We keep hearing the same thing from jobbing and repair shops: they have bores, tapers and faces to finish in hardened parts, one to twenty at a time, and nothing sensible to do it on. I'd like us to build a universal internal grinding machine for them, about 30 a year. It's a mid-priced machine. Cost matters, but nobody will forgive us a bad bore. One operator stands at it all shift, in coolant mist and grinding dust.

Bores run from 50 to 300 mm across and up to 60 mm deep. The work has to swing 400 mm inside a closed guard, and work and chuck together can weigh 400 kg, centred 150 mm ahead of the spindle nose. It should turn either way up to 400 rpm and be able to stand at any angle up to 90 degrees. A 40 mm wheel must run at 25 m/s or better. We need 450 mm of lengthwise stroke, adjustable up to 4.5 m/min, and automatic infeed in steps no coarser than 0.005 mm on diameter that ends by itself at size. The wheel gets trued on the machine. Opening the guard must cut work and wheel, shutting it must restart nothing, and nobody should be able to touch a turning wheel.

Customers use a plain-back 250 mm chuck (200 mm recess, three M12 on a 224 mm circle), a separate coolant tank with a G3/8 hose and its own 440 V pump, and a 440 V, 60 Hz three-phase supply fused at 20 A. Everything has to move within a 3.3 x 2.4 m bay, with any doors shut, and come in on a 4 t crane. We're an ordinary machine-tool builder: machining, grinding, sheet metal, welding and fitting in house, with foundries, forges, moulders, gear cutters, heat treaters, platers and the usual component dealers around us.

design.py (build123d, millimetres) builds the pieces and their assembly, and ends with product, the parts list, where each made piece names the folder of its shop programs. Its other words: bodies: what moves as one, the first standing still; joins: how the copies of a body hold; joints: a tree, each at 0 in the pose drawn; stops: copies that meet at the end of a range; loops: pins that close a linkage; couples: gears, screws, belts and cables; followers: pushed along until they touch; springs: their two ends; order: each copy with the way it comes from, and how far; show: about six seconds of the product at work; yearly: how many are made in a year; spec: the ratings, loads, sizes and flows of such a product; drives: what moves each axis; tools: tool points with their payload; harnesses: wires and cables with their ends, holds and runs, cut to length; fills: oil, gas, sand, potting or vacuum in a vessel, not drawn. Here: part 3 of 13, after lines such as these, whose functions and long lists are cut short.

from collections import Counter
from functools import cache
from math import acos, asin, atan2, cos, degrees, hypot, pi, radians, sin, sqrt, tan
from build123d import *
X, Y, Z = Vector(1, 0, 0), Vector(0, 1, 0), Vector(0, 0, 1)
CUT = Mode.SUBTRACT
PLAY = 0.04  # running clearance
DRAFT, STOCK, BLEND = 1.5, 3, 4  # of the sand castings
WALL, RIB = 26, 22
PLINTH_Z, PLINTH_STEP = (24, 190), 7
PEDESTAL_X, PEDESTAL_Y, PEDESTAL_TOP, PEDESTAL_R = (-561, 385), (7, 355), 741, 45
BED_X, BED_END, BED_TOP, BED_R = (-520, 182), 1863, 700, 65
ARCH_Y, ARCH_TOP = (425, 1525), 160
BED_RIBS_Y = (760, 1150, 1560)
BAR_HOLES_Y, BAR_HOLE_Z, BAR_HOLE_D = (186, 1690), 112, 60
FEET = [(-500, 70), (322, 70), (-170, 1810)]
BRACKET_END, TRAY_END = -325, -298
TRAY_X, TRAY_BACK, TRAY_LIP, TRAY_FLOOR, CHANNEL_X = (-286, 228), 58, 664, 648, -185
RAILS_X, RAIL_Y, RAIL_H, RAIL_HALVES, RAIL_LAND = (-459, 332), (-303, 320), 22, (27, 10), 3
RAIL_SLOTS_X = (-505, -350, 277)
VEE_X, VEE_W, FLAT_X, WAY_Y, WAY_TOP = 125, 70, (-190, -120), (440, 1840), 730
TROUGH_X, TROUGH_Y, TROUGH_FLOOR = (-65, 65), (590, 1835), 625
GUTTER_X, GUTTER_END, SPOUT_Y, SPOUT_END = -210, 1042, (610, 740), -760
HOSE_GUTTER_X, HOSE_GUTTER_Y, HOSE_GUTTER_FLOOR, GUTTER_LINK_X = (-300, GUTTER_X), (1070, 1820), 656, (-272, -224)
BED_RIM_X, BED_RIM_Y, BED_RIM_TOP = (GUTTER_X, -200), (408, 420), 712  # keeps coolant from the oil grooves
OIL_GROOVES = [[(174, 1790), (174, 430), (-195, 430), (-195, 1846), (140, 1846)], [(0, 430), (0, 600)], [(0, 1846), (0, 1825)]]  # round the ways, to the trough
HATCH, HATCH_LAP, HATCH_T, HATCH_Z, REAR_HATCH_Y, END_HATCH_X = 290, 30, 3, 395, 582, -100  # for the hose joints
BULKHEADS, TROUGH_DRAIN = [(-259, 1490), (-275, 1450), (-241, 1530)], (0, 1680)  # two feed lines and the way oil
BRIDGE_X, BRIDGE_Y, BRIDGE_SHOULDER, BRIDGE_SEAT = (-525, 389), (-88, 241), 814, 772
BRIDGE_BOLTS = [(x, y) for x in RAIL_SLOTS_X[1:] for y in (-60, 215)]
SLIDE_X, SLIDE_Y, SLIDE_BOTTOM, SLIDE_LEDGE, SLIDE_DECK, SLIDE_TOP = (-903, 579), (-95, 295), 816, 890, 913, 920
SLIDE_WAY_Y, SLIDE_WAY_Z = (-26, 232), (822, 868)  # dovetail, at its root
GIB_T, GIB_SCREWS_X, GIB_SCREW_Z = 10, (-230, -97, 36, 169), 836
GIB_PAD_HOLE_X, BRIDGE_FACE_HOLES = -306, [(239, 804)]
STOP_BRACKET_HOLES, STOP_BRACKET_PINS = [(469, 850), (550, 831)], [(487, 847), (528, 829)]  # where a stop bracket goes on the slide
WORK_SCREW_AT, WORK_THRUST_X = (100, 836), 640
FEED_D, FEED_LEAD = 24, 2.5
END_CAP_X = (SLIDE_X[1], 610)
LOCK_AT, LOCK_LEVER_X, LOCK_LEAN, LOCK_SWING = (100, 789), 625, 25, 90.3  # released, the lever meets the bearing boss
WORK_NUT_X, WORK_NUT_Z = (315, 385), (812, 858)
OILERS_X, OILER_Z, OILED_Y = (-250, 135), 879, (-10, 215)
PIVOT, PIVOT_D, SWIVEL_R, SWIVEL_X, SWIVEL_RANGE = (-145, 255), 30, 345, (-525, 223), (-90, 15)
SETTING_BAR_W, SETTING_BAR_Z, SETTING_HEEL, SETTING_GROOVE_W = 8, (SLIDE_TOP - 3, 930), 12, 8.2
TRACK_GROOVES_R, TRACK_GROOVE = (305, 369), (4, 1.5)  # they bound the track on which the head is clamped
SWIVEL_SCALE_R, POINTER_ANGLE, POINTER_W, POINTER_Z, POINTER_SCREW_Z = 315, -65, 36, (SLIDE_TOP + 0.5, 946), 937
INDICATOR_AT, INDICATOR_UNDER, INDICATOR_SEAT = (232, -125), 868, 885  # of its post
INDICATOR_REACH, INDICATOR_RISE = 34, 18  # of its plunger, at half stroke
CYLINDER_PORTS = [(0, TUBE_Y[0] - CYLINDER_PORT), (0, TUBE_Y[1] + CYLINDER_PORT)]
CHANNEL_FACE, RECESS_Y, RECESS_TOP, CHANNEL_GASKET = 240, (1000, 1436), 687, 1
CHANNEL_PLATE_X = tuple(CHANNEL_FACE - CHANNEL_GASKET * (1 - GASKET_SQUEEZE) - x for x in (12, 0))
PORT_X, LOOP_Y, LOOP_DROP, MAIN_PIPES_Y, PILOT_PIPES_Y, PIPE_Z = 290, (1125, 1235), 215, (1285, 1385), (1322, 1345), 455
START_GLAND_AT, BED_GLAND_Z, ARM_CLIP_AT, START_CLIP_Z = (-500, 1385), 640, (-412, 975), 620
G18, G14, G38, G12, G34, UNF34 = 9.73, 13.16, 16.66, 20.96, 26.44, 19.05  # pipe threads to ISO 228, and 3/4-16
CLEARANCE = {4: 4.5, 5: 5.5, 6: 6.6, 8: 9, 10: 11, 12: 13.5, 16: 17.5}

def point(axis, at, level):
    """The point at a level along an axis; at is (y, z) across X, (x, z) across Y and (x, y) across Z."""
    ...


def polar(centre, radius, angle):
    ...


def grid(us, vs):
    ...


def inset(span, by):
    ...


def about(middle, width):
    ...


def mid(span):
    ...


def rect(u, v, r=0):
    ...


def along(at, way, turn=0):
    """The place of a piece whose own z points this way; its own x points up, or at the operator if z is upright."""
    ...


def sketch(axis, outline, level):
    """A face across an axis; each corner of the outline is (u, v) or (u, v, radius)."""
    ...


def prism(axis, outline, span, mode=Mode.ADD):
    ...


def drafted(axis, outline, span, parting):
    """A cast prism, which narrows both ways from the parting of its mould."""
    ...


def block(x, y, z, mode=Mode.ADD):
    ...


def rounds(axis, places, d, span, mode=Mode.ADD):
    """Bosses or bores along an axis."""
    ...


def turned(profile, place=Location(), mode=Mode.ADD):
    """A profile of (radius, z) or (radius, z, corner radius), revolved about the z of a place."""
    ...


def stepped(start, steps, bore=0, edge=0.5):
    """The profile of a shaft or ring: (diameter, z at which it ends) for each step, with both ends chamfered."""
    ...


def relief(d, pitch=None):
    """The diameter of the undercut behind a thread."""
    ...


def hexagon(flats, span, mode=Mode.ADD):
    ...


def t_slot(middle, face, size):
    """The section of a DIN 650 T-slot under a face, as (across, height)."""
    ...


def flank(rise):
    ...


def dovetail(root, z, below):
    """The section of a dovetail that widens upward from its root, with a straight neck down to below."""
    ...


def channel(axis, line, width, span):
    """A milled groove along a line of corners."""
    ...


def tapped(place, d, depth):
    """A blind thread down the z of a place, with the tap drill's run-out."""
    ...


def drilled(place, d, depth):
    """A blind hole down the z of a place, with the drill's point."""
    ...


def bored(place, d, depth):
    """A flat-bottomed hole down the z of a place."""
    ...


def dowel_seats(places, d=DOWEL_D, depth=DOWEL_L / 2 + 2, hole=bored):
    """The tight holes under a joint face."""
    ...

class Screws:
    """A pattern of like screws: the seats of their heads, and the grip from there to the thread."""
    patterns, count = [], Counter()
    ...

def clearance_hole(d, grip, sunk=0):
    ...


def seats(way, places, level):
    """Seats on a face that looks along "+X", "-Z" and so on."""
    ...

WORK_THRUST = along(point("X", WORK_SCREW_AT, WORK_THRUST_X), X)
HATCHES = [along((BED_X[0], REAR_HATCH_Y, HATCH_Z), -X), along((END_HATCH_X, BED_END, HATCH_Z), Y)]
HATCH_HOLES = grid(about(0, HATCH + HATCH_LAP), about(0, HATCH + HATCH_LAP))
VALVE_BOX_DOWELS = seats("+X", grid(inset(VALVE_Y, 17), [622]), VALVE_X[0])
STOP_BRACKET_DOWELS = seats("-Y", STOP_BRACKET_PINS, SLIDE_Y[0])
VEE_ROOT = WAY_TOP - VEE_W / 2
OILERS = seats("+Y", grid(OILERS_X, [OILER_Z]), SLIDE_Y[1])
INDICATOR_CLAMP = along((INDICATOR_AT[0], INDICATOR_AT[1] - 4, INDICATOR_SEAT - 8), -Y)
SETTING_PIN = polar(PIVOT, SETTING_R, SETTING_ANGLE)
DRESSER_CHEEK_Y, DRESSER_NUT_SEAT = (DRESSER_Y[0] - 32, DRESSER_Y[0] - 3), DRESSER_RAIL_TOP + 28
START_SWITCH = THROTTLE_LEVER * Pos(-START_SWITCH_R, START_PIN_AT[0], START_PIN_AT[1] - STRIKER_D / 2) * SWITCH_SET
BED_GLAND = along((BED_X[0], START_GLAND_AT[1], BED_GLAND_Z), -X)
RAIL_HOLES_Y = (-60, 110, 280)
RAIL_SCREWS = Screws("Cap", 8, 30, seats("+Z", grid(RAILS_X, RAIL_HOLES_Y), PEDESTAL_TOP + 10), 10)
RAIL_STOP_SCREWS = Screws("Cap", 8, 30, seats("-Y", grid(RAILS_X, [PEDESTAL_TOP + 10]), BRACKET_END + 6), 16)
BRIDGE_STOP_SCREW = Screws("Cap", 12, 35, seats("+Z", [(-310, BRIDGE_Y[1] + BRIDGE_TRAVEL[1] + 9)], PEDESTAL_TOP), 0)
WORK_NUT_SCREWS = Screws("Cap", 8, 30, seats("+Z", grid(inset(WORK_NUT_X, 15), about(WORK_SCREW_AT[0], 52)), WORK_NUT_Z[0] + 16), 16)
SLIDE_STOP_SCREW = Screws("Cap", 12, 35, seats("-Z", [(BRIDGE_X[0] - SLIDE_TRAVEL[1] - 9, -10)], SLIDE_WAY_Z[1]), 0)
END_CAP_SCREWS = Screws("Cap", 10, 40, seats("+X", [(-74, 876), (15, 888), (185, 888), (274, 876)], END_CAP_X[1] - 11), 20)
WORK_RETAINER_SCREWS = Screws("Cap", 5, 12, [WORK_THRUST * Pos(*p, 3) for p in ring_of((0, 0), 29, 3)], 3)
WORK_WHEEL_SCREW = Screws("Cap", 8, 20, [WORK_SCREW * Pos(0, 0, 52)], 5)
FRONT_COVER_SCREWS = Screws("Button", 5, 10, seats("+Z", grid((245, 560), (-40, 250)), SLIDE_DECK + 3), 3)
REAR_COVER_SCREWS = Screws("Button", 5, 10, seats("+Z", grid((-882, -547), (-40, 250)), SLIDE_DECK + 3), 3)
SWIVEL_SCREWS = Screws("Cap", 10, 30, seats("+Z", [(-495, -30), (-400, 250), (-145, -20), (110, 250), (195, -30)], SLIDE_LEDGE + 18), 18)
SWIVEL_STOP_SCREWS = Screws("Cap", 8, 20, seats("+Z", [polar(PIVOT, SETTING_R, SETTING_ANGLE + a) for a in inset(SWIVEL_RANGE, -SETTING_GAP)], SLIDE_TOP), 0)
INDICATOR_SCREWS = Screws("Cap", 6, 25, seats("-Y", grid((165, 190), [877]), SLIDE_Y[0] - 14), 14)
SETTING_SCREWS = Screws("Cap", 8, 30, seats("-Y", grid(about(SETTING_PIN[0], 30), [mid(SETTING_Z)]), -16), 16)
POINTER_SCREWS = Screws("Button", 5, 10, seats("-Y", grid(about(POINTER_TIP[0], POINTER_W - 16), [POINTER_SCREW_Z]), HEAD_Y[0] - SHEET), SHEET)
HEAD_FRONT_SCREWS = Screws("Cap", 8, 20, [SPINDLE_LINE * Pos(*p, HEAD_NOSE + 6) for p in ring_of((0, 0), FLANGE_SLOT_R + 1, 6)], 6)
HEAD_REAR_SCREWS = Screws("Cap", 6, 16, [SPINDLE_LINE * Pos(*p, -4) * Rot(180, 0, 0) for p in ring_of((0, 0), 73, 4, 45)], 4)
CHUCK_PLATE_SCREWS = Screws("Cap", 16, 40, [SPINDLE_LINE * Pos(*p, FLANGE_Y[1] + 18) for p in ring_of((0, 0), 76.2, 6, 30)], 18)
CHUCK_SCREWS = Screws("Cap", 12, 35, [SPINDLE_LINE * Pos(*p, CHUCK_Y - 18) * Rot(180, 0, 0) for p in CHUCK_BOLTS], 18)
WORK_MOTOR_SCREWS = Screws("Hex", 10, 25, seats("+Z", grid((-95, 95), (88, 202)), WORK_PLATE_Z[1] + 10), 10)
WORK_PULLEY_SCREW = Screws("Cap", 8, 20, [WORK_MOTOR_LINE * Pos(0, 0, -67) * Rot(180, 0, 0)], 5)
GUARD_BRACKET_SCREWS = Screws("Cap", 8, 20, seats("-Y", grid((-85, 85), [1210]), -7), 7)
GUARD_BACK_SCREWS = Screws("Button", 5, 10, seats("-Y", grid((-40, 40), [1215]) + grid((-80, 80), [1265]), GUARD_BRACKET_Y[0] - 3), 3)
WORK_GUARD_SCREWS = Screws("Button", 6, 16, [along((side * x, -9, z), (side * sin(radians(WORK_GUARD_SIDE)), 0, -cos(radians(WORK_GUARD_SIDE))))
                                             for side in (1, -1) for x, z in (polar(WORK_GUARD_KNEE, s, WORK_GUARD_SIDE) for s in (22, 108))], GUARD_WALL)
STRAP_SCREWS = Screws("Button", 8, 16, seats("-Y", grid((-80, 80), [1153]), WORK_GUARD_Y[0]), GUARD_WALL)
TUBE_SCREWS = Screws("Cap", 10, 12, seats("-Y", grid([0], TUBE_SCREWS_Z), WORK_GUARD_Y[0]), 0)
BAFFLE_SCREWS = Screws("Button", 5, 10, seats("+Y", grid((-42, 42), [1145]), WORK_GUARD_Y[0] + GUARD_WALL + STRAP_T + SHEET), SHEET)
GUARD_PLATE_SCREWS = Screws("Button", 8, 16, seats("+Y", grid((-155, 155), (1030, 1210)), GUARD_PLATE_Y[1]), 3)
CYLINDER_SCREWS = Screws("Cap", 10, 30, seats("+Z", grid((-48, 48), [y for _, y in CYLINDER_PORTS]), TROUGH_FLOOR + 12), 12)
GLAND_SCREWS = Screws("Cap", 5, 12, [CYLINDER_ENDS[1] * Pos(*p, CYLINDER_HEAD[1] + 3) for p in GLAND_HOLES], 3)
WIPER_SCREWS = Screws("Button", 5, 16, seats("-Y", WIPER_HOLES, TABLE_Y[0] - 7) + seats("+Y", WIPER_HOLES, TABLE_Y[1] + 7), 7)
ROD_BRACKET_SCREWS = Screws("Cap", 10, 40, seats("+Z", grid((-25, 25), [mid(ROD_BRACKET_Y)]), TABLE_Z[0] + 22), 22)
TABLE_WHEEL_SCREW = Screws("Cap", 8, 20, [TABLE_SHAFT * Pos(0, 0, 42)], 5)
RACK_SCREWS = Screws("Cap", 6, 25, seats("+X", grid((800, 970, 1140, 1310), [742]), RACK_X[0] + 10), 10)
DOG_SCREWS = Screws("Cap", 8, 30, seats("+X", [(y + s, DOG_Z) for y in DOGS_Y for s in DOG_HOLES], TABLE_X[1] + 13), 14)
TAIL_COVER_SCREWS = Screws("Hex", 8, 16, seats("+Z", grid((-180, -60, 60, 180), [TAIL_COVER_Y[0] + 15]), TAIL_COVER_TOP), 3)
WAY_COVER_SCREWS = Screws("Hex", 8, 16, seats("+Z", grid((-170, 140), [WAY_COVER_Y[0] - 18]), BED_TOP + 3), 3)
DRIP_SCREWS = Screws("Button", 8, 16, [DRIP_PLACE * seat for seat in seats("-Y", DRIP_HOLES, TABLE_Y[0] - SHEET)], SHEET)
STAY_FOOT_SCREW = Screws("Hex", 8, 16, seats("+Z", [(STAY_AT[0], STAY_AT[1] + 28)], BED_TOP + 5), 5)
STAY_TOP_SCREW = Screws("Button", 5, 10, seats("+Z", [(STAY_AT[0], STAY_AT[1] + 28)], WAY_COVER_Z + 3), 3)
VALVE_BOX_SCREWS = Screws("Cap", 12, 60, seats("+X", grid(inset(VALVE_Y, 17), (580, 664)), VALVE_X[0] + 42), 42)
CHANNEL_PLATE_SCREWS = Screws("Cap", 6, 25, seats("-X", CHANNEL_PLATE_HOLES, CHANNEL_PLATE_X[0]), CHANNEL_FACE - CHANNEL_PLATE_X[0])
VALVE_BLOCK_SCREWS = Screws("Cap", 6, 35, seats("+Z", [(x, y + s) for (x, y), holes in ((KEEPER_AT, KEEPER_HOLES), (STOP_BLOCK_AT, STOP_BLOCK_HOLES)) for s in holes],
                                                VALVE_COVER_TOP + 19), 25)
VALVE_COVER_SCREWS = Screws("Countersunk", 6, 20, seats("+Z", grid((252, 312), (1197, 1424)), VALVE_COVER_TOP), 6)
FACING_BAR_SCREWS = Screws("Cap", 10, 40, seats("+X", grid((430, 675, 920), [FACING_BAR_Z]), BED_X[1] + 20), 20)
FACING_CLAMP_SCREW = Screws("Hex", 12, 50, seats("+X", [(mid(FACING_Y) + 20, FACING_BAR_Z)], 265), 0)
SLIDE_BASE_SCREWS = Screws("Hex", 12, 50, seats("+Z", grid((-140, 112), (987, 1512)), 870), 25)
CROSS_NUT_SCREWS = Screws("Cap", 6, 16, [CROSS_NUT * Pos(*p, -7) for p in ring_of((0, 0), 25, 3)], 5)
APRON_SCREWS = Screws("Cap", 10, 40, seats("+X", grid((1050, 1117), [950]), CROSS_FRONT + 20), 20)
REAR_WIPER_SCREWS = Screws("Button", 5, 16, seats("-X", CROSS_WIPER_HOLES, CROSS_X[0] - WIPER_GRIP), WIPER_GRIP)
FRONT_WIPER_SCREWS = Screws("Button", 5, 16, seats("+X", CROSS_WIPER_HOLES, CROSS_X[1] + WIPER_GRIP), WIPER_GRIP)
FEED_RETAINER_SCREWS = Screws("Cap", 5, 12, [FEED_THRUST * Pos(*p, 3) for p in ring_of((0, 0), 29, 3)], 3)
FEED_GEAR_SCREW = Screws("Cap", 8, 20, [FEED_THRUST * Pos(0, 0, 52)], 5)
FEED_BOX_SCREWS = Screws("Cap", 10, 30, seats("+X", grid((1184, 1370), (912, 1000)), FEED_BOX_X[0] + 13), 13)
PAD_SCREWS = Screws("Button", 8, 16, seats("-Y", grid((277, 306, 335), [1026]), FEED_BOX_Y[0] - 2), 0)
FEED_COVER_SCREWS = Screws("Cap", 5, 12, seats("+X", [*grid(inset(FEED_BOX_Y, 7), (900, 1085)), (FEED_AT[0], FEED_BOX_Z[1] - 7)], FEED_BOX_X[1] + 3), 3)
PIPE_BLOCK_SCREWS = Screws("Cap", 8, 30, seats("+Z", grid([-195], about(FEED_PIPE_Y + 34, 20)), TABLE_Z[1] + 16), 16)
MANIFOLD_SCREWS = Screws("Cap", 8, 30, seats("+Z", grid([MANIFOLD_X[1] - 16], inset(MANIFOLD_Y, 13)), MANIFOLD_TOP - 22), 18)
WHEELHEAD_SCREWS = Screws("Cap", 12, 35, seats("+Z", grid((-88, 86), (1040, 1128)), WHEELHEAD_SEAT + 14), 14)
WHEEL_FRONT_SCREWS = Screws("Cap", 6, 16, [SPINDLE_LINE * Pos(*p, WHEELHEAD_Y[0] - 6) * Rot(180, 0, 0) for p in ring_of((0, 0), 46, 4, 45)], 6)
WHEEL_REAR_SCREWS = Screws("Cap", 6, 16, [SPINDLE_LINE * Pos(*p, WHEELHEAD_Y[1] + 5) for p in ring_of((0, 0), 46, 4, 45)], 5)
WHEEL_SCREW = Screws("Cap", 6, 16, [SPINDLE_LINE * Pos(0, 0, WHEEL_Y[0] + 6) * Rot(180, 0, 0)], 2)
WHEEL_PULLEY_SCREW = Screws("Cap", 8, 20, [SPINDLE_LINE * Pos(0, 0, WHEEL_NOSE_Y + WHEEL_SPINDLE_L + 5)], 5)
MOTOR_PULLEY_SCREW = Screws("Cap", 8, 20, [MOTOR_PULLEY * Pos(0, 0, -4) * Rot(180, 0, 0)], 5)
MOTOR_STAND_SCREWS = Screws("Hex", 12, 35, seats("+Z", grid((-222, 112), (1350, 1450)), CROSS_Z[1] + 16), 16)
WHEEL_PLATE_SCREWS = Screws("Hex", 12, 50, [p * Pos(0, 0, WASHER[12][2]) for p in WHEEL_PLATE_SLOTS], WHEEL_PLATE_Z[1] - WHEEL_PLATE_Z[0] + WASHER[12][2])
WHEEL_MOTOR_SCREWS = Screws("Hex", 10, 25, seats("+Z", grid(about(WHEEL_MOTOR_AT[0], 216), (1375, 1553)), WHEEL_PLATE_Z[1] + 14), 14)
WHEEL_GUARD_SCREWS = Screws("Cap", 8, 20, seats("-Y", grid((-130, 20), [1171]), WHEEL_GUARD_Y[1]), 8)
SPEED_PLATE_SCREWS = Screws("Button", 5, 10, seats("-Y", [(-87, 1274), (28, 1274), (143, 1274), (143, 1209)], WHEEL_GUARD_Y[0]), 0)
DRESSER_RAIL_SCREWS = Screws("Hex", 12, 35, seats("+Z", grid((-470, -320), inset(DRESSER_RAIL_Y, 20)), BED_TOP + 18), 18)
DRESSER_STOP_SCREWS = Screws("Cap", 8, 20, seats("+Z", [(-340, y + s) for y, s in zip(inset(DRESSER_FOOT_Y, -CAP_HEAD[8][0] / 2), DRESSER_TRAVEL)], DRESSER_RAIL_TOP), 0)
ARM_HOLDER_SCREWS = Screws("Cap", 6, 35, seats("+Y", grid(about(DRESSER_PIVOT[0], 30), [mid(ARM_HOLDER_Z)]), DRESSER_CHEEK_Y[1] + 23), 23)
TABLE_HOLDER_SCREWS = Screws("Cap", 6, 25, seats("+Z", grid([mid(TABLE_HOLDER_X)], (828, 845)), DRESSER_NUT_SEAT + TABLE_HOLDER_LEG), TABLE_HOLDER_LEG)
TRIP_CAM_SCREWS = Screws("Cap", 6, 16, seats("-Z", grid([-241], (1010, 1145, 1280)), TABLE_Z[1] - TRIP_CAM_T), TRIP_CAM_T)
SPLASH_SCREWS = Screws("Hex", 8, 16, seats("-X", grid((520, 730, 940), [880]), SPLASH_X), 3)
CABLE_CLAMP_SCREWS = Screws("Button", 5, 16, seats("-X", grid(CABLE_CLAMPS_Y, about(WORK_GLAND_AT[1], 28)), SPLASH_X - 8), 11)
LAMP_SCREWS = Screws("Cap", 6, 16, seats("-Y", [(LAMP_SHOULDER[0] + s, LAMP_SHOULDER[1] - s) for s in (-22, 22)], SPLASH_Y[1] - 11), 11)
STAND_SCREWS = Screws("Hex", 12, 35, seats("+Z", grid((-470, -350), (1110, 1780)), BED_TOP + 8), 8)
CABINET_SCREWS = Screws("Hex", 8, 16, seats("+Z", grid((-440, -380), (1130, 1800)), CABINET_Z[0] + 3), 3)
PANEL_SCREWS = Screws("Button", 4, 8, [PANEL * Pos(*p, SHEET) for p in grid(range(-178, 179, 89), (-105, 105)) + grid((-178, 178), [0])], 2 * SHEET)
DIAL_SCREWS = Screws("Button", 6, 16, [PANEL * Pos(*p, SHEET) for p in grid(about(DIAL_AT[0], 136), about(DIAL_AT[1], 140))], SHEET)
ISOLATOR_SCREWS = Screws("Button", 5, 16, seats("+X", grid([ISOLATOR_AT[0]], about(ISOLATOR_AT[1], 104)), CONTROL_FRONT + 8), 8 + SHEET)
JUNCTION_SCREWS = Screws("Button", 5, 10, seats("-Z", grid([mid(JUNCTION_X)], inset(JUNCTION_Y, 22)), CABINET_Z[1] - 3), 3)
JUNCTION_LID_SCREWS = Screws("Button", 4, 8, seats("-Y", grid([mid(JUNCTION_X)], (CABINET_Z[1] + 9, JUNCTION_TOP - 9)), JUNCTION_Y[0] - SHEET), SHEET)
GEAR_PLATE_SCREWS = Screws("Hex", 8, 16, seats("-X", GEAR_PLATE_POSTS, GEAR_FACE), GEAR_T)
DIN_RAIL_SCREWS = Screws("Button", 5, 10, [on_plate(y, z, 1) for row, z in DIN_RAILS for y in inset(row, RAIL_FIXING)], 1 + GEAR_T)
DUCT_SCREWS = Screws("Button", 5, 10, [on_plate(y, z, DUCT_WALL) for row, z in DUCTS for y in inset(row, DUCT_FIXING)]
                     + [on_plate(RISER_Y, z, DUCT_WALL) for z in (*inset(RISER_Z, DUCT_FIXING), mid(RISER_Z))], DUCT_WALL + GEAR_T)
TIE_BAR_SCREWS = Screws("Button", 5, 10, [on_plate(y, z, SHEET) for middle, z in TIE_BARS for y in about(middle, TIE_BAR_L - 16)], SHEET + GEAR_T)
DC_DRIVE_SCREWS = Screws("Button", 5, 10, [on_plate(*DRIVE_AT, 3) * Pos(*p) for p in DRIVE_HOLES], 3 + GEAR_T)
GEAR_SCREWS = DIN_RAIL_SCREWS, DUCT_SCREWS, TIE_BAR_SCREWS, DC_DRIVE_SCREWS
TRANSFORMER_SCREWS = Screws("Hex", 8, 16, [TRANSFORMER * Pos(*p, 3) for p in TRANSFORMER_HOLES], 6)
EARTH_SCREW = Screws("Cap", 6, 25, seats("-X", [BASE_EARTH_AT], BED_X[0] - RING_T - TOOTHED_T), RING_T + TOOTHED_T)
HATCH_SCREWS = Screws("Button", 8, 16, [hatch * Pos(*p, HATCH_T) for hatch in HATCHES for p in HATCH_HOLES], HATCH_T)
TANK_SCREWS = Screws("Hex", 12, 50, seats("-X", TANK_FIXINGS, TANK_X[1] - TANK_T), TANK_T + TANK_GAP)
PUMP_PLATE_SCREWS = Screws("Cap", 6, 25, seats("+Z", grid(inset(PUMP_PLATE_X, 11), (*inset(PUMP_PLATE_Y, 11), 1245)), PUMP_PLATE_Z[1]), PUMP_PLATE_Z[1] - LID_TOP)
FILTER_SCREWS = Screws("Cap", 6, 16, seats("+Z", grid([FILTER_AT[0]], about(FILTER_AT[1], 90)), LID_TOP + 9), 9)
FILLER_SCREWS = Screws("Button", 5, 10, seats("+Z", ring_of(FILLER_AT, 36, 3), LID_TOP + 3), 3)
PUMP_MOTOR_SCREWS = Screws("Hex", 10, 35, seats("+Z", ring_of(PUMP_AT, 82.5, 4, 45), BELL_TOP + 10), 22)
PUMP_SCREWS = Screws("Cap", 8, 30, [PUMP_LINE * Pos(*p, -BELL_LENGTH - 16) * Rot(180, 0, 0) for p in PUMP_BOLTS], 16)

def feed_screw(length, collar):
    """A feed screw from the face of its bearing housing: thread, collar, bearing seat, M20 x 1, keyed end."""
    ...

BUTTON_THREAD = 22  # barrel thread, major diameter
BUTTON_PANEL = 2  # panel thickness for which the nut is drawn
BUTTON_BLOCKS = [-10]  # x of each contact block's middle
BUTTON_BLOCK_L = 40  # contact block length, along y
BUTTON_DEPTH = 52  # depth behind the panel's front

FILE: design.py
def make_button_blocks():
    with BuildPart() as blocks:
        with BuildSketch(Plane.XY.offset(-14)):
            RectangleRounded(30, BUTTON_BLOCK_L, 2)  # collar that clips on the barrel
        extrude(amount=-10)
        with Locations((0, 0, -14)):
            Cylinder(BUTTON_THREAD / 2 + 0.05, 8, mode=Mode.SUBTRACT)
        with Locations(*[(x, 0, -12 - BUTTON_DEPTH / 2) for x in BUTTON_BLOCKS]):
            Box(9.6, BUTTON_BLOCK_L - 2, BUTTON_DEPTH - 24)
        with Locations(*[(x, s * (BUTTON_BLOCK_L / 2 - 6), -BUTTON_DEPTH) for x in BUTTON_BLOCKS for s in (-1, 1)]):
            Cylinder(3.3, 8, mode=Mode.SUBTRACT)  # terminal screws
        with Locations(*[(x, s * (BUTTON_BLOCK_L / 2 - 6), -BUTTON_DEPTH + 3) for x in BUTTON_BLOCKS for s in (-1, 1)]):
            Cylinder(2.8, 2.4)
            Box(6, 0.8, 1.2, align=(Align.CENTER, Align.CENTER, Align.MAX), mode=Mode.SUBTRACT)
    return blocks.part


def make_emergency_contacts():
    with BuildPart() as contacts:  # its collar carries the nut
        add(make_button_blocks())
        turned(rect((BUTTON_THREAD / 2 + 0.05, 14), (-14, -BUTTON_PANEL)))
    return contacts.part


EYE_BOLT_D = 12  # thread, major diameter
EYE_BOLT_PITCH = 1.75  # thread pitch
EYE_BOLT_L = 20.5  # thread length below the collar
EYE_BOLT_COLLAR = 30  # collar diameter
EYE_BOLT_E = 10  # collar height
EYE_BOLT_OUTER = 54  # ring, outer diameter
EYE_BOLT_INNER = 30  # ring, inner diameter
EYE_BOLT_H = 53  # from the seat to the ring's top


def make_eye_bolt_bolt():
    wire = (EYE_BOLT_OUTER - EYE_BOLT_INNER) / 2
    middle = EYE_BOLT_H - EYE_BOLT_OUTER / 2
    with BuildPart() as bolt:
        Cylinder(EYE_BOLT_D / 2, EYE_BOLT_L, align=(Align.CENTER, Align.CENTER, Align.MAX))
        chamfer(bolt.faces().sort_by(Axis.Z)[0].edges(), EYE_BOLT_PITCH * 0.6)
        # the collar rises as a cone into the ring
        Cylinder(EYE_BOLT_COLLAR / 2, 0.45 * EYE_BOLT_E, align=(Align.CENTER, Align.CENTER, Align.MIN))
        with Locations((0, 0, 0.45 * EYE_BOLT_E)):
            Cone(0.49 * EYE_BOLT_COLLAR, 0.28 * wire, 0.55 * EYE_BOLT_E, align=(Align.CENTER, Align.CENTER, Align.MIN))
        with Locations(Location((0, 0, middle), (90, 0, 0))):
            Torus(EYE_BOLT_OUTER / 2 - wire / 2, wire / 2)
    return bolt.part


P_CLIP_D = 6  # diameter of the cable or bundle that it holds
P_CLIP_W = 10  # width of the band
P_CLIP_T = 1.2  # thickness of the band
P_CLIP_BEND = 1  # inner radius of the upper leg's bend
P_CLIP_HOLE = 4.4  # screw hole
P_CLIP_HX = 11.0  # from the cable's axis to the screw
P_CLIP_END = 16.0  # from the cable's axis to the legs' end
P_CLIP_GRIP = 2 * P_CLIP_T + 0.2  # over both legs
ARM_CLIP = along(point("Y", ARM_CLIP_AT, DRESSER_CHEEK_Y[1]), Y, 180)
START_CLIP = along((CHANNEL_PLATE_X[0], START_SWITCH.position.Y, START_CLIP_Z), -X, 90)
ARM_CLIP_SCREW, START_CLIP_SCREW = (Screws("Button", 4, 8, [clip * Pos(P_CLIP_HX, 0, P_CLIP_GRIP)], P_CLIP_GRIP) for clip in (ARM_CLIP, START_CLIP))


def make_p_clip_band():
    r, b = P_CLIP_D / 2 + P_CLIP_T / 2, P_CLIP_BEND + P_CLIP_T / 2  # to the middle of the band: the loop, the upper leg's bend
    zl, zu = r + P_CLIP_T / 2, 1.5 * P_CLIP_T + 0.2
    fall = asin((zl - zu - b) / (r + b))
    xb = (r + b) * cos(fall)
    deg = degrees(fall)
    with BuildPart() as band:
        with BuildLine(Plane.XZ) as path:
            Line((P_CLIP_END, P_CLIP_T / 2), (0, P_CLIP_T / 2))
            CenterArc((0, zl), r, -90, -270 - deg)
            CenterArc((xb, zu + b), b, 180 - deg, 90 + deg)
            Line((xb, zu), (P_CLIP_END, zu))
        with BuildSketch(Plane(origin=(P_CLIP_END, 0, P_CLIP_T / 2), x_dir=(0, 1, 0), z_dir=(-1, 0, 0))):
            Rectangle(P_CLIP_W, P_CLIP_T)
        sweep(path=path.line)
        with Locations((P_CLIP_HX, 0)):
            Cylinder(P_CLIP_HOLE / 2, 10, mode=Mode.SUBTRACT)
        fillet(band.edges().filter_by(Axis.Z).group_by(Axis.X)[-1], 0.4 * P_CLIP_W)  # the legs' rounded ends
    return band.part


GEAR_PUMP_SPIGOT = 36.5  # pilot diameter
GEAR_PUMP_SP = 5  # pilot height
GEAR_PUMP_BOLTS = [[32.5, 35.75], [32.5, -35.75], [-63.5, 35.75], [-63.5, -35.75]]  # flange bolts, x and y
GEAR_PUMP_HOLE = 9  # bolt hole or slot width
GEAR_PUMP_FT = 16  # flange thickness
GEAR_PUMP_NECK = 0  # room for the nuts behind the flange
GEAR_PUMP_D = 16.5  # shaft diameter
GEAR_PUMP_E = 39.5  # shaft end from the flange face
GEAR_PUMP_KEY = 3.2  # key width
GEAR_PUMP_BW = 70  # body width at the ports
GEAR_PUMP_BH = 74  # body height
GEAR_PUMP_OFF = -15.9  # middle of the body and ports from the shaft, along x
GEAR_PUMP_L = 108  # length behind the flange face
GEAR_PUMP_ZP = 54  # ports behind the flange face
GEAR_PUMP_IN = G34  # suction port
GEAR_PUMP_OUT = G38  # pressure port

def make_gear_pump_housing():
    high = (Align.CENTER, Align.CENTER, Align.MAX)
    with BuildPart() as housing:
        with BuildSketch(Plane.XY.offset(-GEAR_PUMP_FT)):  # flange
            with Locations(*[(x, y) for x, y in GEAR_PUMP_BOLTS]):
                Circle(GEAR_PUMP_HOLE * 1.15)
            Circle(GEAR_PUMP_SPIGOT / 2 + 4)
            make_hull()
        extrude(amount=GEAR_PUMP_FT)
        Cylinder(GEAR_PUMP_SPIGOT / 2, GEAR_PUMP_SP, align=(Align.CENTER, Align.CENTER, Align.MIN))
        Cylinder(GEAR_PUMP_SPIGOT / 2 - 2, GEAR_PUMP_FT + GEAR_PUMP_NECK, align=high)
        with BuildSketch(Plane.XY.offset(-GEAR_PUMP_L)):
            with Locations((GEAR_PUMP_OFF, 0)):
                RectangleRounded(GEAR_PUMP_BH, GEAR_PUMP_BW, GEAR_PUMP_BW * 0.3)
        extrude(amount=GEAR_PUMP_L - GEAR_PUMP_FT)
        with Locations(*[(x, y, 0) for x, y in GEAR_PUMP_BOLTS]):
            Cylinder(GEAR_PUMP_HOLE / 2, GEAR_PUMP_FT, align=high, mode=Mode.SUBTRACT)
        for s, d in ((-1, GEAR_PUMP_IN), (1, GEAR_PUMP_OUT)):
            with Locations(Location((GEAR_PUMP_OFF, s * GEAR_PUMP_BW / 2, -GEAR_PUMP_ZP), (90, 0, 0))):
                Cylinder(d / 2, GEAR_PUMP_BW * 0.4, mode=Mode.SUBTRACT)
        with Locations((0, 0, GEAR_PUMP_SP)):
            Cylinder(GEAR_PUMP_D / 2 + 0.1, GEAR_PUMP_SP + GEAR_PUMP_FT + 10, align=high, mode=Mode.SUBTRACT)
    return housing.part


def make_gear_pump_shaft():
    with BuildPart() as shaft:
        with Locations((0, 0, GEAR_PUMP_E)):
            Cylinder(GEAR_PUMP_D / 2, GEAR_PUMP_E + GEAR_PUMP_FT + 9.8, align=(Align.CENTER, Align.CENTER, Align.MAX))
        with Locations((0, GEAR_PUMP_D / 2, (GEAR_PUMP_E + GEAR_PUMP_SP + 4) / 2)):
            Box(GEAR_PUMP_KEY, GEAR_PUMP_KEY * 0.9, GEAR_PUMP_E - GEAR_PUMP_SP - 8)  # key
    return shaft.part


# Base

FRONT_WALL, FOOT_TOP, OIL_GROOVE, OIL_GROOVE_FLOOR = (BED_X[1] - WALL, BED_X[1]), 70, 8, BED_TOP - 12
VEE = [(VEE_X - VEE_W / 2, WAY_TOP), (VEE_X, VEE_ROOT), (VEE_X + VEE_W / 2, WAY_TOP)]


def base_plan(grow):
    """The outline of pedestal and bed, grown outward."""
    (x0, x1), (y0, y1), (b0, b1) = inset(PEDESTAL_X, -grow), inset(PEDESTAL_Y, -grow), inset(BED_X, -grow)
    r, end_r = max(PEDESTAL_R + grow, 10), max(BED_R + grow, 10)
    return [(x0, y0, r), (x1, y0, r), (x1, y1, r), (b1, y1, 12), (b1, BED_END + grow, end_r), (b0, BED_END + grow, end_r), (b0, y1, 8), (x0, y1, 25)]


def base_casting():
    sole, across = PLINTH_Z[0] + 36, inset(PEDESTAL_X, -20)
    with BuildPart() as base:
        prism("Z", base_plan(PLINTH_STEP), PLINTH_Z)
        fillet(base.edges().group_by(Axis.Z)[-1], PLINTH_STEP - 1)
        prism("Z", base_plan(0), (PLINTH_Z[1], BED_TOP))
        prism("Z", [*base_plan(0)[:3], base_plan(0)[-1]], (BED_TOP, PEDESTAL_TOP))
        prism("X", [(BRACKET_END, PEDESTAL_TOP), (BRACKET_END, 590), (-290, 590), (60, 385), (60, PEDESTAL_TOP)], PEDESTAL_X)
        block((-381, 243), (BRACKET_END, TRAY_END), (500, PEDESTAL_TOP), CUT)
        fillet(base.edges().filter_by(Axis.Z).filter_by_position(Axis.Y, BRACKET_END, TRAY_END), 6)

        # the cored inside, open below
        prism("Z", base_plan(-WALL), (sole, BED_TOP - WALL), CUT)
        prism("Z", base_plan(-85), (0, sole), CUT)
        prism("X", [(TRAY_END + WALL, BED_TOP - WALL), (TRAY_END + WALL, 607), (60, 410), (60, BED_TOP - WALL)], inset(PEDESTAL_X, WALL), CUT)
        for y in (ARCH_Y[0] - RIB, *BED_RIBS_Y):
            block(inset(BED_X, WALL), about(y, RIB), (sole, BED_TOP - WALL))
            prism("Y", rect((-380, 40), (270, 520), 70), about(y, RIB), CUT)
        for y in ((ARCH_Y[0] - WALL, ARCH_Y[0]), (ARCH_Y[1], BED_RIBS_Y[-1])):
            block(inset(BED_X, WALL), y, (PLINTH_Z[0], PLINTH_Z[1]))
        prism("X", [(ARCH_Y[0], 0), (ARCH_Y[1], 0), (ARCH_Y[1], ARCH_TOP, 15), (ARCH_Y[0], ARCH_TOP, 15)], across, CUT)

        # the drip tray between the seating rails drains under the bridge, along a gutter and out of a spout at the back
        (t0, t1), (s0, s1), lip = TRAY_X, SPOUT_Y, TRAY_END + 16
        block(inset(TRAY_X, -WALL), (TRAY_END, TRAY_BACK + WALL), (TRAY_FLOOR - RIB, BED_TOP))
        block((t0 - RIB, CHANNEL_X + RIB), (TRAY_BACK, GUTTER_END + RIB), (TRAY_FLOOR - RIB, BED_TOP))
        prism("Z", [(t0, s0 - 30), (t0, s1 + 30), (BED_X[0], s1 + 30), (SPOUT_END, s1 + 14), (SPOUT_END, s0 - 14), (BED_X[0], s0 - 30)], (TRAY_FLOOR - RIB, BED_TOP))
        drain = [(t0, lip, 24), (t1, lip, 24), (t1, TRAY_BACK, 24), (-55, TRAY_BACK, 80), (-115, TRAY_BACK - 30, 70), (CHANNEL_X, TRAY_BACK - 30, 45), (CHANNEL_X, 200, 40),
                 (GUTTER_X, 280, 40), (GUTTER_X, GUTTER_END, 24), (t0, GUTTER_END, 24), (t0, s1, 24), (SPOUT_END - 50, s1, 24), (SPOUT_END - 50, s0, 24), (t0, s0, 24)]
        tray = extrude(sketch("Z", drain, TRAY_FLOOR), amount=150, dir=Z, mode=Mode.PRIVATE).solid()
        add(tray.fillet(14, tray.edges().group_by(Axis.Z)[0]), mode=CUT)
        prism("Y", [(t0, 800), (t0, TRAY_LIP, 40), (t1, TRAY_LIP, 20), (t1, 800)], (TRAY_END, TRAY_END + 60), CUT)

        # table ways and cylinder trough; a rim parts them from the coolant, and the gutter for the table's hoses drains outside it
        (r0, r1), (h0, h1) = BED_RIM_X, BED_RIM_Y
        block(FLAT_X, WAY_Y, (BED_TOP, WAY_TOP))
        block(about(VEE_X, VEE_W + 16), WAY_Y, (BED_TOP - 35, WAY_TOP))
        prism("Y", VEE, inset(WAY_Y, -10), CUT)
        prism("Z", [(r0, BED_END), (r0, h0, 10), (BED_X[1], h0), (BED_X[1], h1), (r1, h1, 4), (r1, BED_END)], (BED_TOP, BED_RIM_TOP))
        block(inset(TROUGH_X, -RIB), inset(TROUGH_Y, -RIB), (TROUGH_FLOOR - WALL, BED_TOP))
        block(inset(HOSE_GUTTER_X, -RIB), inset(HOSE_GUTTER_Y, -RIB), (HOSE_GUTTER_FLOOR - RIB, BED_TOP))
        prism("Z", rect(TROUGH_X, TROUGH_Y, 12), (TROUGH_FLOOR, BED_TOP), CUT)
        prism("Z", rect(HOSE_GUTTER_X, HOSE_GUTTER_Y, 20), (HOSE_GUTTER_FLOOR, BED_TOP), CUT)
        block(GUTTER_LINK_X, inset((GUTTER_END, HOSE_GUTTER_Y[0]), -30), (HOSE_GUTTER_FLOOR, BED_TOP), CUT)

        prism("X", rect((1730, 1790), (570, 663), 8), (BED_X[1], BED_X[1] + 6))  # pads for a table stop
        block((BED_X[1], BED_X[1] + 4), (1635, 1770), (670, 686))
        rounds("X", grid(BAR_HOLES_Y, [BAR_HOLE_Z]), BAR_HOLE_D, across, CUT)  # for lifting bars
        rounds("X", [(1681, 590)], 55, FRONT_WALL, CUT)
        prism("X", rect((1330, RECESS_Y[1]), (562, 655), 15), FRONT_WALL, CUT)  # hoses pass to the valve box
        for hatch in HATCHES:
            extrude(hatch * sketch("Z", rect(about(0, HATCH), about(0, HATCH), 40), 0), amount=WALL, dir=-hatch.z_axis.direction, mode=CUT)
        rounds("Z", FEET, 70, (PLINTH_Z[0], FOOT_TOP))
    return base.part


def make_base():
    with BuildPart() as base:
        add(base_casting())
        for x in RAIL_SLOTS_X:
            prism("Y", t_slot(x, PEDESTAL_TOP, 18), (BRACKET_END, PEDESTAL_Y[1]), CUT)
        for line in OIL_GROOVES:
            channel("Z", line, OIL_GROOVE, (OIL_GROOVE_FLOOR, BED_TOP))
        rounds("X", grid(MAIN_PIPES_Y, [PIPE_Z]), 25, FRONT_WALL, CUT)
        rounds("X", grid(PILOT_PIPES_Y, [PIPE_Z]), 14, FRONT_WALL, CUT)
        rounds("X", [tuple(place.position)[1:] for place in GROMMETS.values()], 40, (BED_X[0], BED_X[0] + WALL), CUT)
        bored(BED_GLAND, 16, WALL)
        rounds("Z", CYLINDER_PORTS, 34, (TROUGH_FLOOR - WALL, TROUGH_FLOOR), CUT)
        rounds("Z", [TROUGH_DRAIN], G38, (TROUGH_FLOOR - WALL, TROUGH_FLOOR), CUT)
        rounds("Z", BULKHEADS, G14, (HOSE_GUTTER_FLOOR - RIB, HOSE_GUTTER_FLOOR), CUT)
        for place in seats("-Y", grid((-475, -425, 305, 366), [722]), BRACKET_END):
            tapped(place, 10, 18)
        for place in (*seats("+X", grid((1640, 1690), [630]), BED_X[1]), *seats("+X", grid([1755], (590, 624)), BED_X[1] + 6)):  # for the table stop
            tapped(place, 8, 14)
        rounds("Z", FEET, 24, (0, FOOT_TOP), CUT)
        dowel_seats(VALVE_BOX_DOWELS)
        for screws in (RAIL_SCREWS, BRIDGE_STOP_SCREW, WAY_COVER_SCREWS, VALVE_BOX_SCREWS, HATCH_SCREWS):
            screws.tap()
        for screws in (CYLINDER_SCREWS, FACING_BAR_SCREWS, DRESSER_RAIL_SCREWS, STAND_SCREWS, TANK_SCREWS, EARTH_SCREW):
            screws.tap(through=WALL)
    return base.part


def make_hatch_cover():
    side = about(0, HATCH + 2 * HATCH_LAP)
    with BuildPart() as cover:
        prism("Z", rect(side, side, 15), (0, HATCH_T))
        rounds("Z", HATCH_HOLES, CLEARANCE[8], (0, HATCH_T), CUT)
    return cover.part


def make_levelling_foot():
    with BuildPart() as foot:
        turned([(0, 0), (44, 0), (45, 1), (45, 8), (22, 12), (relief(24) / 2, 12), (relief(24) / 2, 28), (12, 28), (12, 63), (10, 65), (0, 65)])
        hexagon(36, (12, 22))
    return foot.part


def rail_section(x, z, play=0):
    sole, top = (half + play for half in RAIL_HALVES)
    return [(x - sole, z), (x + sole, z), (x + top, z + RAIL_H), (x - top, z + RAIL_H)]


RAIL_EDGE = RAIL_HALVES[0] - RAIL_LAND * (RAIL_HALVES[0] - RAIL_HALVES[1]) / RAIL_H
SEATING_RAIL = [(-RAIL_EDGE, 0), (RAIL_EDGE, 0), (RAIL_EDGE, RAIL_LAND), *rail_section(0, 0)[2:], (-RAIL_EDGE, RAIL_LAND)]


def make_seating_rail():
    with BuildPart() as rail:
        prism("Y", SEATING_RAIL, RAIL_Y)
        with Locations(*[(0, y, 10) for y in RAIL_HOLES_Y]):
            clearance_hole(8, 10, 12)
        tapped(along((0, RAIL_Y[0], 10), -Y), 8, 17)
    return rail.part


def make_rail_stop():
    with BuildPart() as stop:
        block((-84, 53), (0, RAIL_Y[0] - BRACKET_END), (0, 28))
        chamfer(stop.edges().group_by(Axis.Z)[-1], 1)
        with Locations(along((0, 6, 10), -Y)):
            clearance_hole(8, 16, 6)
    return stop.part


# Bridge and work slide

NUT_POCKETS = [(x, y) for x in ((-435, -300), (250, BRIDGE_X[1] + 20)) for y in ((BRIDGE_Y[0] - 20, -30), (188, BRIDGE_Y[1] + 20))]
WORK_NUT_SEAT = (270, BRIDGE_X[1]), about(WORK_SCREW_AT[0], 80)
SLIDE_WAY = dovetail((SLIDE_WAY_Y[0] - GIB_T - 1, SLIDE_WAY_Y[1] + PLAY), SLIDE_WAY_Z, 800)
BRIDGE_EDGES = [rect(about(y, 10), about(SLIDE_WAY_Z[1], 20)) for y in inset(SLIDE_WAY_Y, -flank(SLIDE_WAY_Z[1] - SLIDE_WAY_Z[0]) - 3.5)]  # the dovetail's edges are cut back


def bridge_casting():
    with BuildPart() as bridge:
        prism("Z", rect((BRIDGE_X[0], TRAY_X[0]), BRIDGE_Y, 6), (PEDESTAL_TOP, BRIDGE_SHOULDER))
        prism("Z", [(x, y, 36 if x == BRIDGE_X[1] else 6) for x, y, _ in rect((TRAY_X[1], BRIDGE_X[1]), BRIDGE_Y)], (PEDESTAL_TOP, BRIDGE_SHOULDER))
        prism("X", dovetail(SLIDE_WAY_Y, SLIDE_WAY_Z, 792), BRIDGE_X)
        for x, y in NUT_POCKETS:
            prism("Z", rect(x, y, 12), (BRIDGE_SEAT, BRIDGE_SHOULDER + 4), CUT)
        prism("Z", rect((BRIDGE_X[0] - 20, -480), (BRIDGE_Y[0] - 20, -30), 12), (BRIDGE_SEAT, BRIDGE_SHOULDER), CUT)
        for x, floor in (((-500, -310), 785), ((-285, 285), WORK_NUT_Z[0])):  # cored between the ways
            prism("Z", rect(x, (20, 170), 15), (floor, SLIDE_WAY_Z[1]), CUT)
        block(*WORK_NUT_SEAT, (WORK_NUT_Z[0], SLIDE_WAY_Z[1]), CUT)
    return bridge.part


def make_bridge():
    with BuildPart() as bridge:
        add(bridge_casting())
        for x in RAILS_X:
            prism("Y", rail_section(x, PEDESTAL_TOP, PLAY), inset(BRIDGE_Y, -1), CUT)
            block(about(x, 20), inset(BRIDGE_Y, -1), (PEDESTAL_TOP, PEDESTAL_TOP + RAIL_H + 1), CUT)
        for edge in BRIDGE_EDGES:
            prism("X", edge, BRIDGE_X, CUT)
        rounds("Z", BRIDGE_BOLTS, CLEARANCE[16], (PEDESTAL_TOP, BRIDGE_SEAT), CUT)
        WORK_NUT_SCREWS.tap()
        for place in seats("-Y", BRIDGE_FACE_HOLES, BRIDGE_Y[0]):
            tapped(place, 6, 12)
        for place in (Pos(-370, 95, 785), Pos(255, 95, WORK_NUT_Z[0])):  # for eye bolts
            tapped(place, 12, 22)
    return bridge.part


def make_work_nut():
    well = [(mid(WORK_NUT_X), WORK_SCREW_AT[0])]
    with BuildPart() as nut:
        block(WORK_NUT_X, about(WORK_SCREW_AT[0], 76), WORK_NUT_Z)
        rounds("X", [WORK_SCREW_AT], FEED_D, WORK_NUT_X, CUT)
        rounds("Z", well, 20, (WORK_NUT_Z[1] - 4, WORK_NUT_Z[1]), CUT)  # a well that leads oil to the thread
        rounds("Z", well, 4, (WORK_SCREW_AT[1], WORK_NUT_Z[1]), CUT)
        WORK_NUT_SCREWS.clear(30)
    return nut.part


def work_slide_casting():
    y0, y1 = SLIDE_Y
    with BuildPart() as slide:
        prism("X", [(y0, SLIDE_BOTTOM), (y1, SLIDE_BOTTOM), (y1, SLIDE_LEDGE), (286, SLIDE_LEDGE), (286, SLIDE_TOP - 1, 10), (268, SLIDE_TOP - 1, 4),
                    (268, SLIDE_DECK), (-58, SLIDE_DECK), (-58, SLIDE_TOP - 1, 4), (-76, SLIDE_TOP - 1, 10), (-76, SLIDE_LEDGE, 4), (y0, SLIDE_LEDGE, 3)], SLIDE_X)
        prism("Z", [(-480, y0), (-300, -116, 300), (134, -116), (134, y0)], (860, SLIDE_LEDGE))  # shelf under the swivel plate
        block((-480, 195), (y0 - 3, y0), (SLIDE_BOTTOM, 852))  # pad for the gib screws
        block(SWIVEL_X, (-120, y1), (SLIDE_LEDGE, SLIDE_TOP), CUT)
        prism("X", SLIDE_WAY, SLIDE_X, CUT)
        for x in ((SLIDE_X[0] + 30, SWIVEL_X[0] - 20), (SWIVEL_X[1] + 20, SLIDE_X[1] - 40)):
            prism("Z", rect(x, (15, 190), 15), (SLIDE_WAY_Z[1], SLIDE_DECK - 16), CUT)
    return slide.part


SLIDE_GROOVE = (5, 1.5)  # width, depth
SLIDE_GROOVES = [[(x - 90, y), (x + 30, y)] for x in OILERS_X for y in OILED_Y]


def make_work_slide():
    y0, way = SLIDE_Y[0], SLIDE_WAY_Z[1]
    with BuildPart() as slide:
        add(work_slide_casting())
        for place in OILERS:  # each nipple oils both ways, the front one also the screw and its nut
            tapped(place, 8, 8)
            drilled(place, 6, SLIDE_Y[1] - OILED_Y[0] + 3)
        rounds("Z", [*grid(OILERS_X, OILED_Y), (OILERS_X[1], WORK_SCREW_AT[0])], 3, (way, OILER_Z), CUT)
        for line in SLIDE_GROOVES:
            channel("Z", line, SLIDE_GROOVE[0], (way, way + SLIDE_GROOVE[1]))
        rounds("Z", grid((-700, 400), [mid(SLIDE_Y)]), 12, (SLIDE_DECK - 16, SLIDE_DECK), CUT)  # for eye bolts
        rounds("Y", grid(GIB_SCREWS_X, [GIB_SCREW_Z]), 10, (y0 - 3, SLIDE_WAY_Y[0]), CUT)
        for place in (*seats("-Y", STOP_BRACKET_HOLES, y0), along((GIB_PAD_HOLE_X, y0 - 3, GIB_SCREW_Z), -Y)):
            tapped(place, 8, 14)
        dowel_seats(STOP_BRACKET_DOWELS)
        SWIVEL_SCREWS.tap(through=22)
        SLIDE_STOP_SCREW.tap(through=SLIDE_DECK - way)
        for screws in (END_CAP_SCREWS, FRONT_COVER_SCREWS, REAR_COVER_SCREWS, INDICATOR_SCREWS):
            screws.tap()
    return slide.part


GIB_SEAT_Y = SLIDE_WAY_Y[0] - 14  # floor of the dimples in which the gib screws bear
WORK_GIB_FACE = [(SLIDE_WAY_Y[0] - PLAY - flank(z - SLIDE_WAY_Z[0]), z) for z in inset(SLIDE_WAY_Z, 0.5)]
WORK_GIB, WORK_GIB_X = WORK_GIB_FACE + [(y - GIB_T, z) for y, z in WORK_GIB_FACE[::-1]], (GIB_SCREWS_X[0] - 100, GIB_SCREWS_X[-1] + 40)


def make_work_gib():
    with BuildPart() as gib:
        prism("X", WORK_GIB, WORK_GIB_X)
        rounds("Y", grid(GIB_SCREWS_X, [GIB_SCREW_Z]), 10.2, (GIB_SEAT_Y - 20, GIB_SEAT_Y), CUT)
    return gib.part


def end_cap_casting():
    (x0, x1), (y0, y1), parting = END_CAP_X, SLIDE_Y, END_CAP_X[0] - STOCK
    lean, nose = tan(radians(DRAFT)), WORK_THRUST_X + STOCK
    with BuildPart() as cap:
        drafted("X", [(y0, 780, 5), (y1, 780, 5), (y1, SLIDE_LEDGE, 3), (286, SLIDE_LEDGE, 3), (286, SLIDE_TOP, 4), (-76, SLIDE_TOP, 4), (-76, SLIDE_LEDGE, 3), (y0, SLIDE_LEDGE, 3)],
                (parting, x1), parting)
        prism("Y", [(parting, 700), (x1, 700), (x1, SLIDE_TOP, 22), (parting, SLIDE_TOP)], inset(SLIDE_Y, -1), Mode.INTERSECT)
        turned([(0, x0), (42, x0), (42, x1), (36 + lean * (nose - x1), x1, 4), (36, nose), (0, nose)], along(point("X", WORK_SCREW_AT, 0), X))
        turned([(0, parting), (18 + lean * (x1 - parting), parting), (18, x1), (0, x1)], along(point("X", LOCK_AT, 0), X))
    return cap.part


def make_end_cap():
    x0, x1 = END_CAP_X
    with BuildPart() as cap:
        add(end_cap_casting())
        block((x0, WORK_THRUST_X), SLIDE_Y, (700, SLIDE_TOP), Mode.INTERSECT)
        turned([(0, 0), (23.5, 0), (23.5, -33), (19, -33), (19, -45.9), (41, -45.9), (41, -61), (0, -61)], WORK_THRUST, CUT)  # seat of two 7204
        rounds("X", [LOCK_AT], 32, (x0, WORK_THRUST_X - 45.9), CUT)
        rounds("X", [LOCK_AT], 20, (x0, x1 + 5), CUT)
        END_CAP_SCREWS.clear(11)
        WORK_RETAINER_SCREWS.tap()
    return cap.part


def make_work_screw():
    with BuildPart() as screw:
        feed_screw(590, -52)
    return screw.part


def make_brake_disc():
    with BuildPart() as disc:
        turned(stepped(-52, [(73, -46), (28, -33)], bore=20))
    return disc.part


def make_lock_screw():
    with BuildPart() as screw:  # its head draws the brake disc against the end cap
        turned(stepped(-43, [(30, -37), (17, -30), (20, -10), (18, 11)]))
        block((8, 9), (-9, 9), (-9, 11), CUT)
        rounds("X", [(0, 0)], 10, (-9, 9), CUT)
    return screw.part


def make_lock_lever():
    with BuildPart() as lever:
        turned([(0, -15), (4, -15), (10.03 / 2, -14), (10.03 / 2, 0), (6, 0), (6, 128), (9, 130), (12.5, 172, 5), (0, 172)])
    return lever.part


def slide_cover(x, screws):
    prism("Z", rect(inset(x, 1), (-57, 267), 3), (SLIDE_DECK, SLIDE_DECK + 3))
    screws.clear()


def make_front_slide_cover():
    with BuildPart() as cover:
        slide_cover((SWIVEL_X[1], SLIDE_X[1]), FRONT_COVER_SCREWS)
    return cover.part


def make_rear_slide_cover():
    with BuildPart() as cover:
        slide_cover((SLIDE_X[0], SWIVEL_X[0]), REAR_COVER_SCREWS)
    return cover.part


SWIVEL_PLATE_X = inset(SWIVEL_X, 0.5)
TICK_W, TICK_DEPTH = 1.2, 0.3
TICKS = [[polar(PIVOT, SWIVEL_SCALE_R + reach, POINTER_ANGLE + a) for reach in (0, 6 if a % 5 else 11 if a else 16)] for a in range(SWIVEL_RANGE[0], SWIVEL_RANGE[1] + 1)]
TRACK_GROOVES = [rect(about(r, TRACK_GROOVE[0]), (SLIDE_TOP - TRACK_GROOVE[1], SLIDE_TOP + 1)) for r in TRACK_GROOVES_R]
SETTING_GROOVE_X, SETTING_FLOOR = (SETTING_PIN[0] - 8, 150), grid(about(SETTING_PIN[1], SETTING_GROOVE_W), SETTING_BAR_Z[:1])
SETTING_GROOVE = [*SETTING_FLOOR, polar(SETTING_FLOOR[1], 4, 90), polar(SETTING_FLOOR[0], 8, 150)]  # the bar is drawn out over its sloping side


def swivel_plate_casting():
    x0, x1 = SWIVEL_PLATE_X
    with BuildPart() as plate:
        prism("Z", [(x0, SLIDE_Y[1]), (x0, -76), (-400, -76), (-260, -115, 300), (134, -115), (160, -76), (x1, -76), (x1, SLIDE_Y[1])], (SLIDE_LEDGE, SLIDE_TOP))
    return plate.part


def make_swivel_plate():
    with BuildPart() as plate:
        add(swivel_plate_casting())
        turned(t_slot(SWIVEL_R, SLIDE_TOP, 14), Pos(*PIVOT) * Rot(0, 0, 90), CUT)
        for section in TRACK_GROOVES:
            turned(section, Pos(*PIVOT) * Rot(0, 0, 90), CUT)
        prism("X", SETTING_GROOVE, SETTING_GROOVE_X, CUT)
        rounds("Z", [PIVOT], PIVOT_D, (SLIDE_LEDGE, SLIDE_TOP), CUT)
        rounds("Z", [(-115, 100)], 12, (SLIDE_LEDGE, SLIDE_TOP), CUT)  # for an eye bolt
        SWIVEL_SCREWS.clear(12)
        SWIVEL_STOP_SCREWS.tap(through=SLIDE_TOP - SLIDE_LEDGE)
        with BuildSketch(Plane.XY.offset(SLIDE_TOP)) as ticks:  # one for each degree
            for start, end in TICKS:
                SlotCenterPoint((Vector(start) + Vector(end)) / 2, end, TICK_W)
        extrude(ticks.sketch, amount=-TICK_DEPTH, mode=CUT)
    return plate.part


def make_pivot_pin():
    with BuildPart() as pin:
        turned(stepped(0, [(PIVOT_D + 0.04, SLIDE_TOP - SLIDE_LEDGE), (PIVOT_D - PLAY, 57)], edge=1.5))
    return pin.part


def make_indicator_bracket():
    y = SLIDE_Y[0]
    with BuildPart() as bracket:
        prism("Z", [(150, y), (150, y - 22), (205, y - 22, 7), (208, y - 72, 20), (285, y - 72, 30), (285, y)], (INDICATOR_UNDER, INDICATOR_SEAT))
        block((198, 216), (y - 14, y), (824, INDICATOR_UNDER))
        rounds("Z", [INDICATOR_AT], 8, (INDICATOR_UNDER, INDICATOR_SEAT), CUT)
        turned(stepped(-4, [(6, 14), (CLEARANCE[6], 40)]), INDICATOR_CLAMP, CUT)  # a set screw holds the indicator's post
        INDICATOR_SCREWS.clear(10)
    return bracket.part


def make_dial_indicator():
    with BuildPart() as dial:
        turned([(0, 6), (27, 6), (27, 28), (29, 28), (29, 38, 3), (25, 38), (25, 37), (0, 37)])
        turned(stepped(-12, [(8, 0), (16, 7)]), Pos(0, INDICATOR_AT[1] - SETTING_PIN[1]))
        rounds("X", [(0, INDICATOR_RISE)], 8, (-INDICATOR_REACH, 40))
        rounds("X", [(0, INDICATOR_RISE)], 13, (40, 50))
    return dial.part
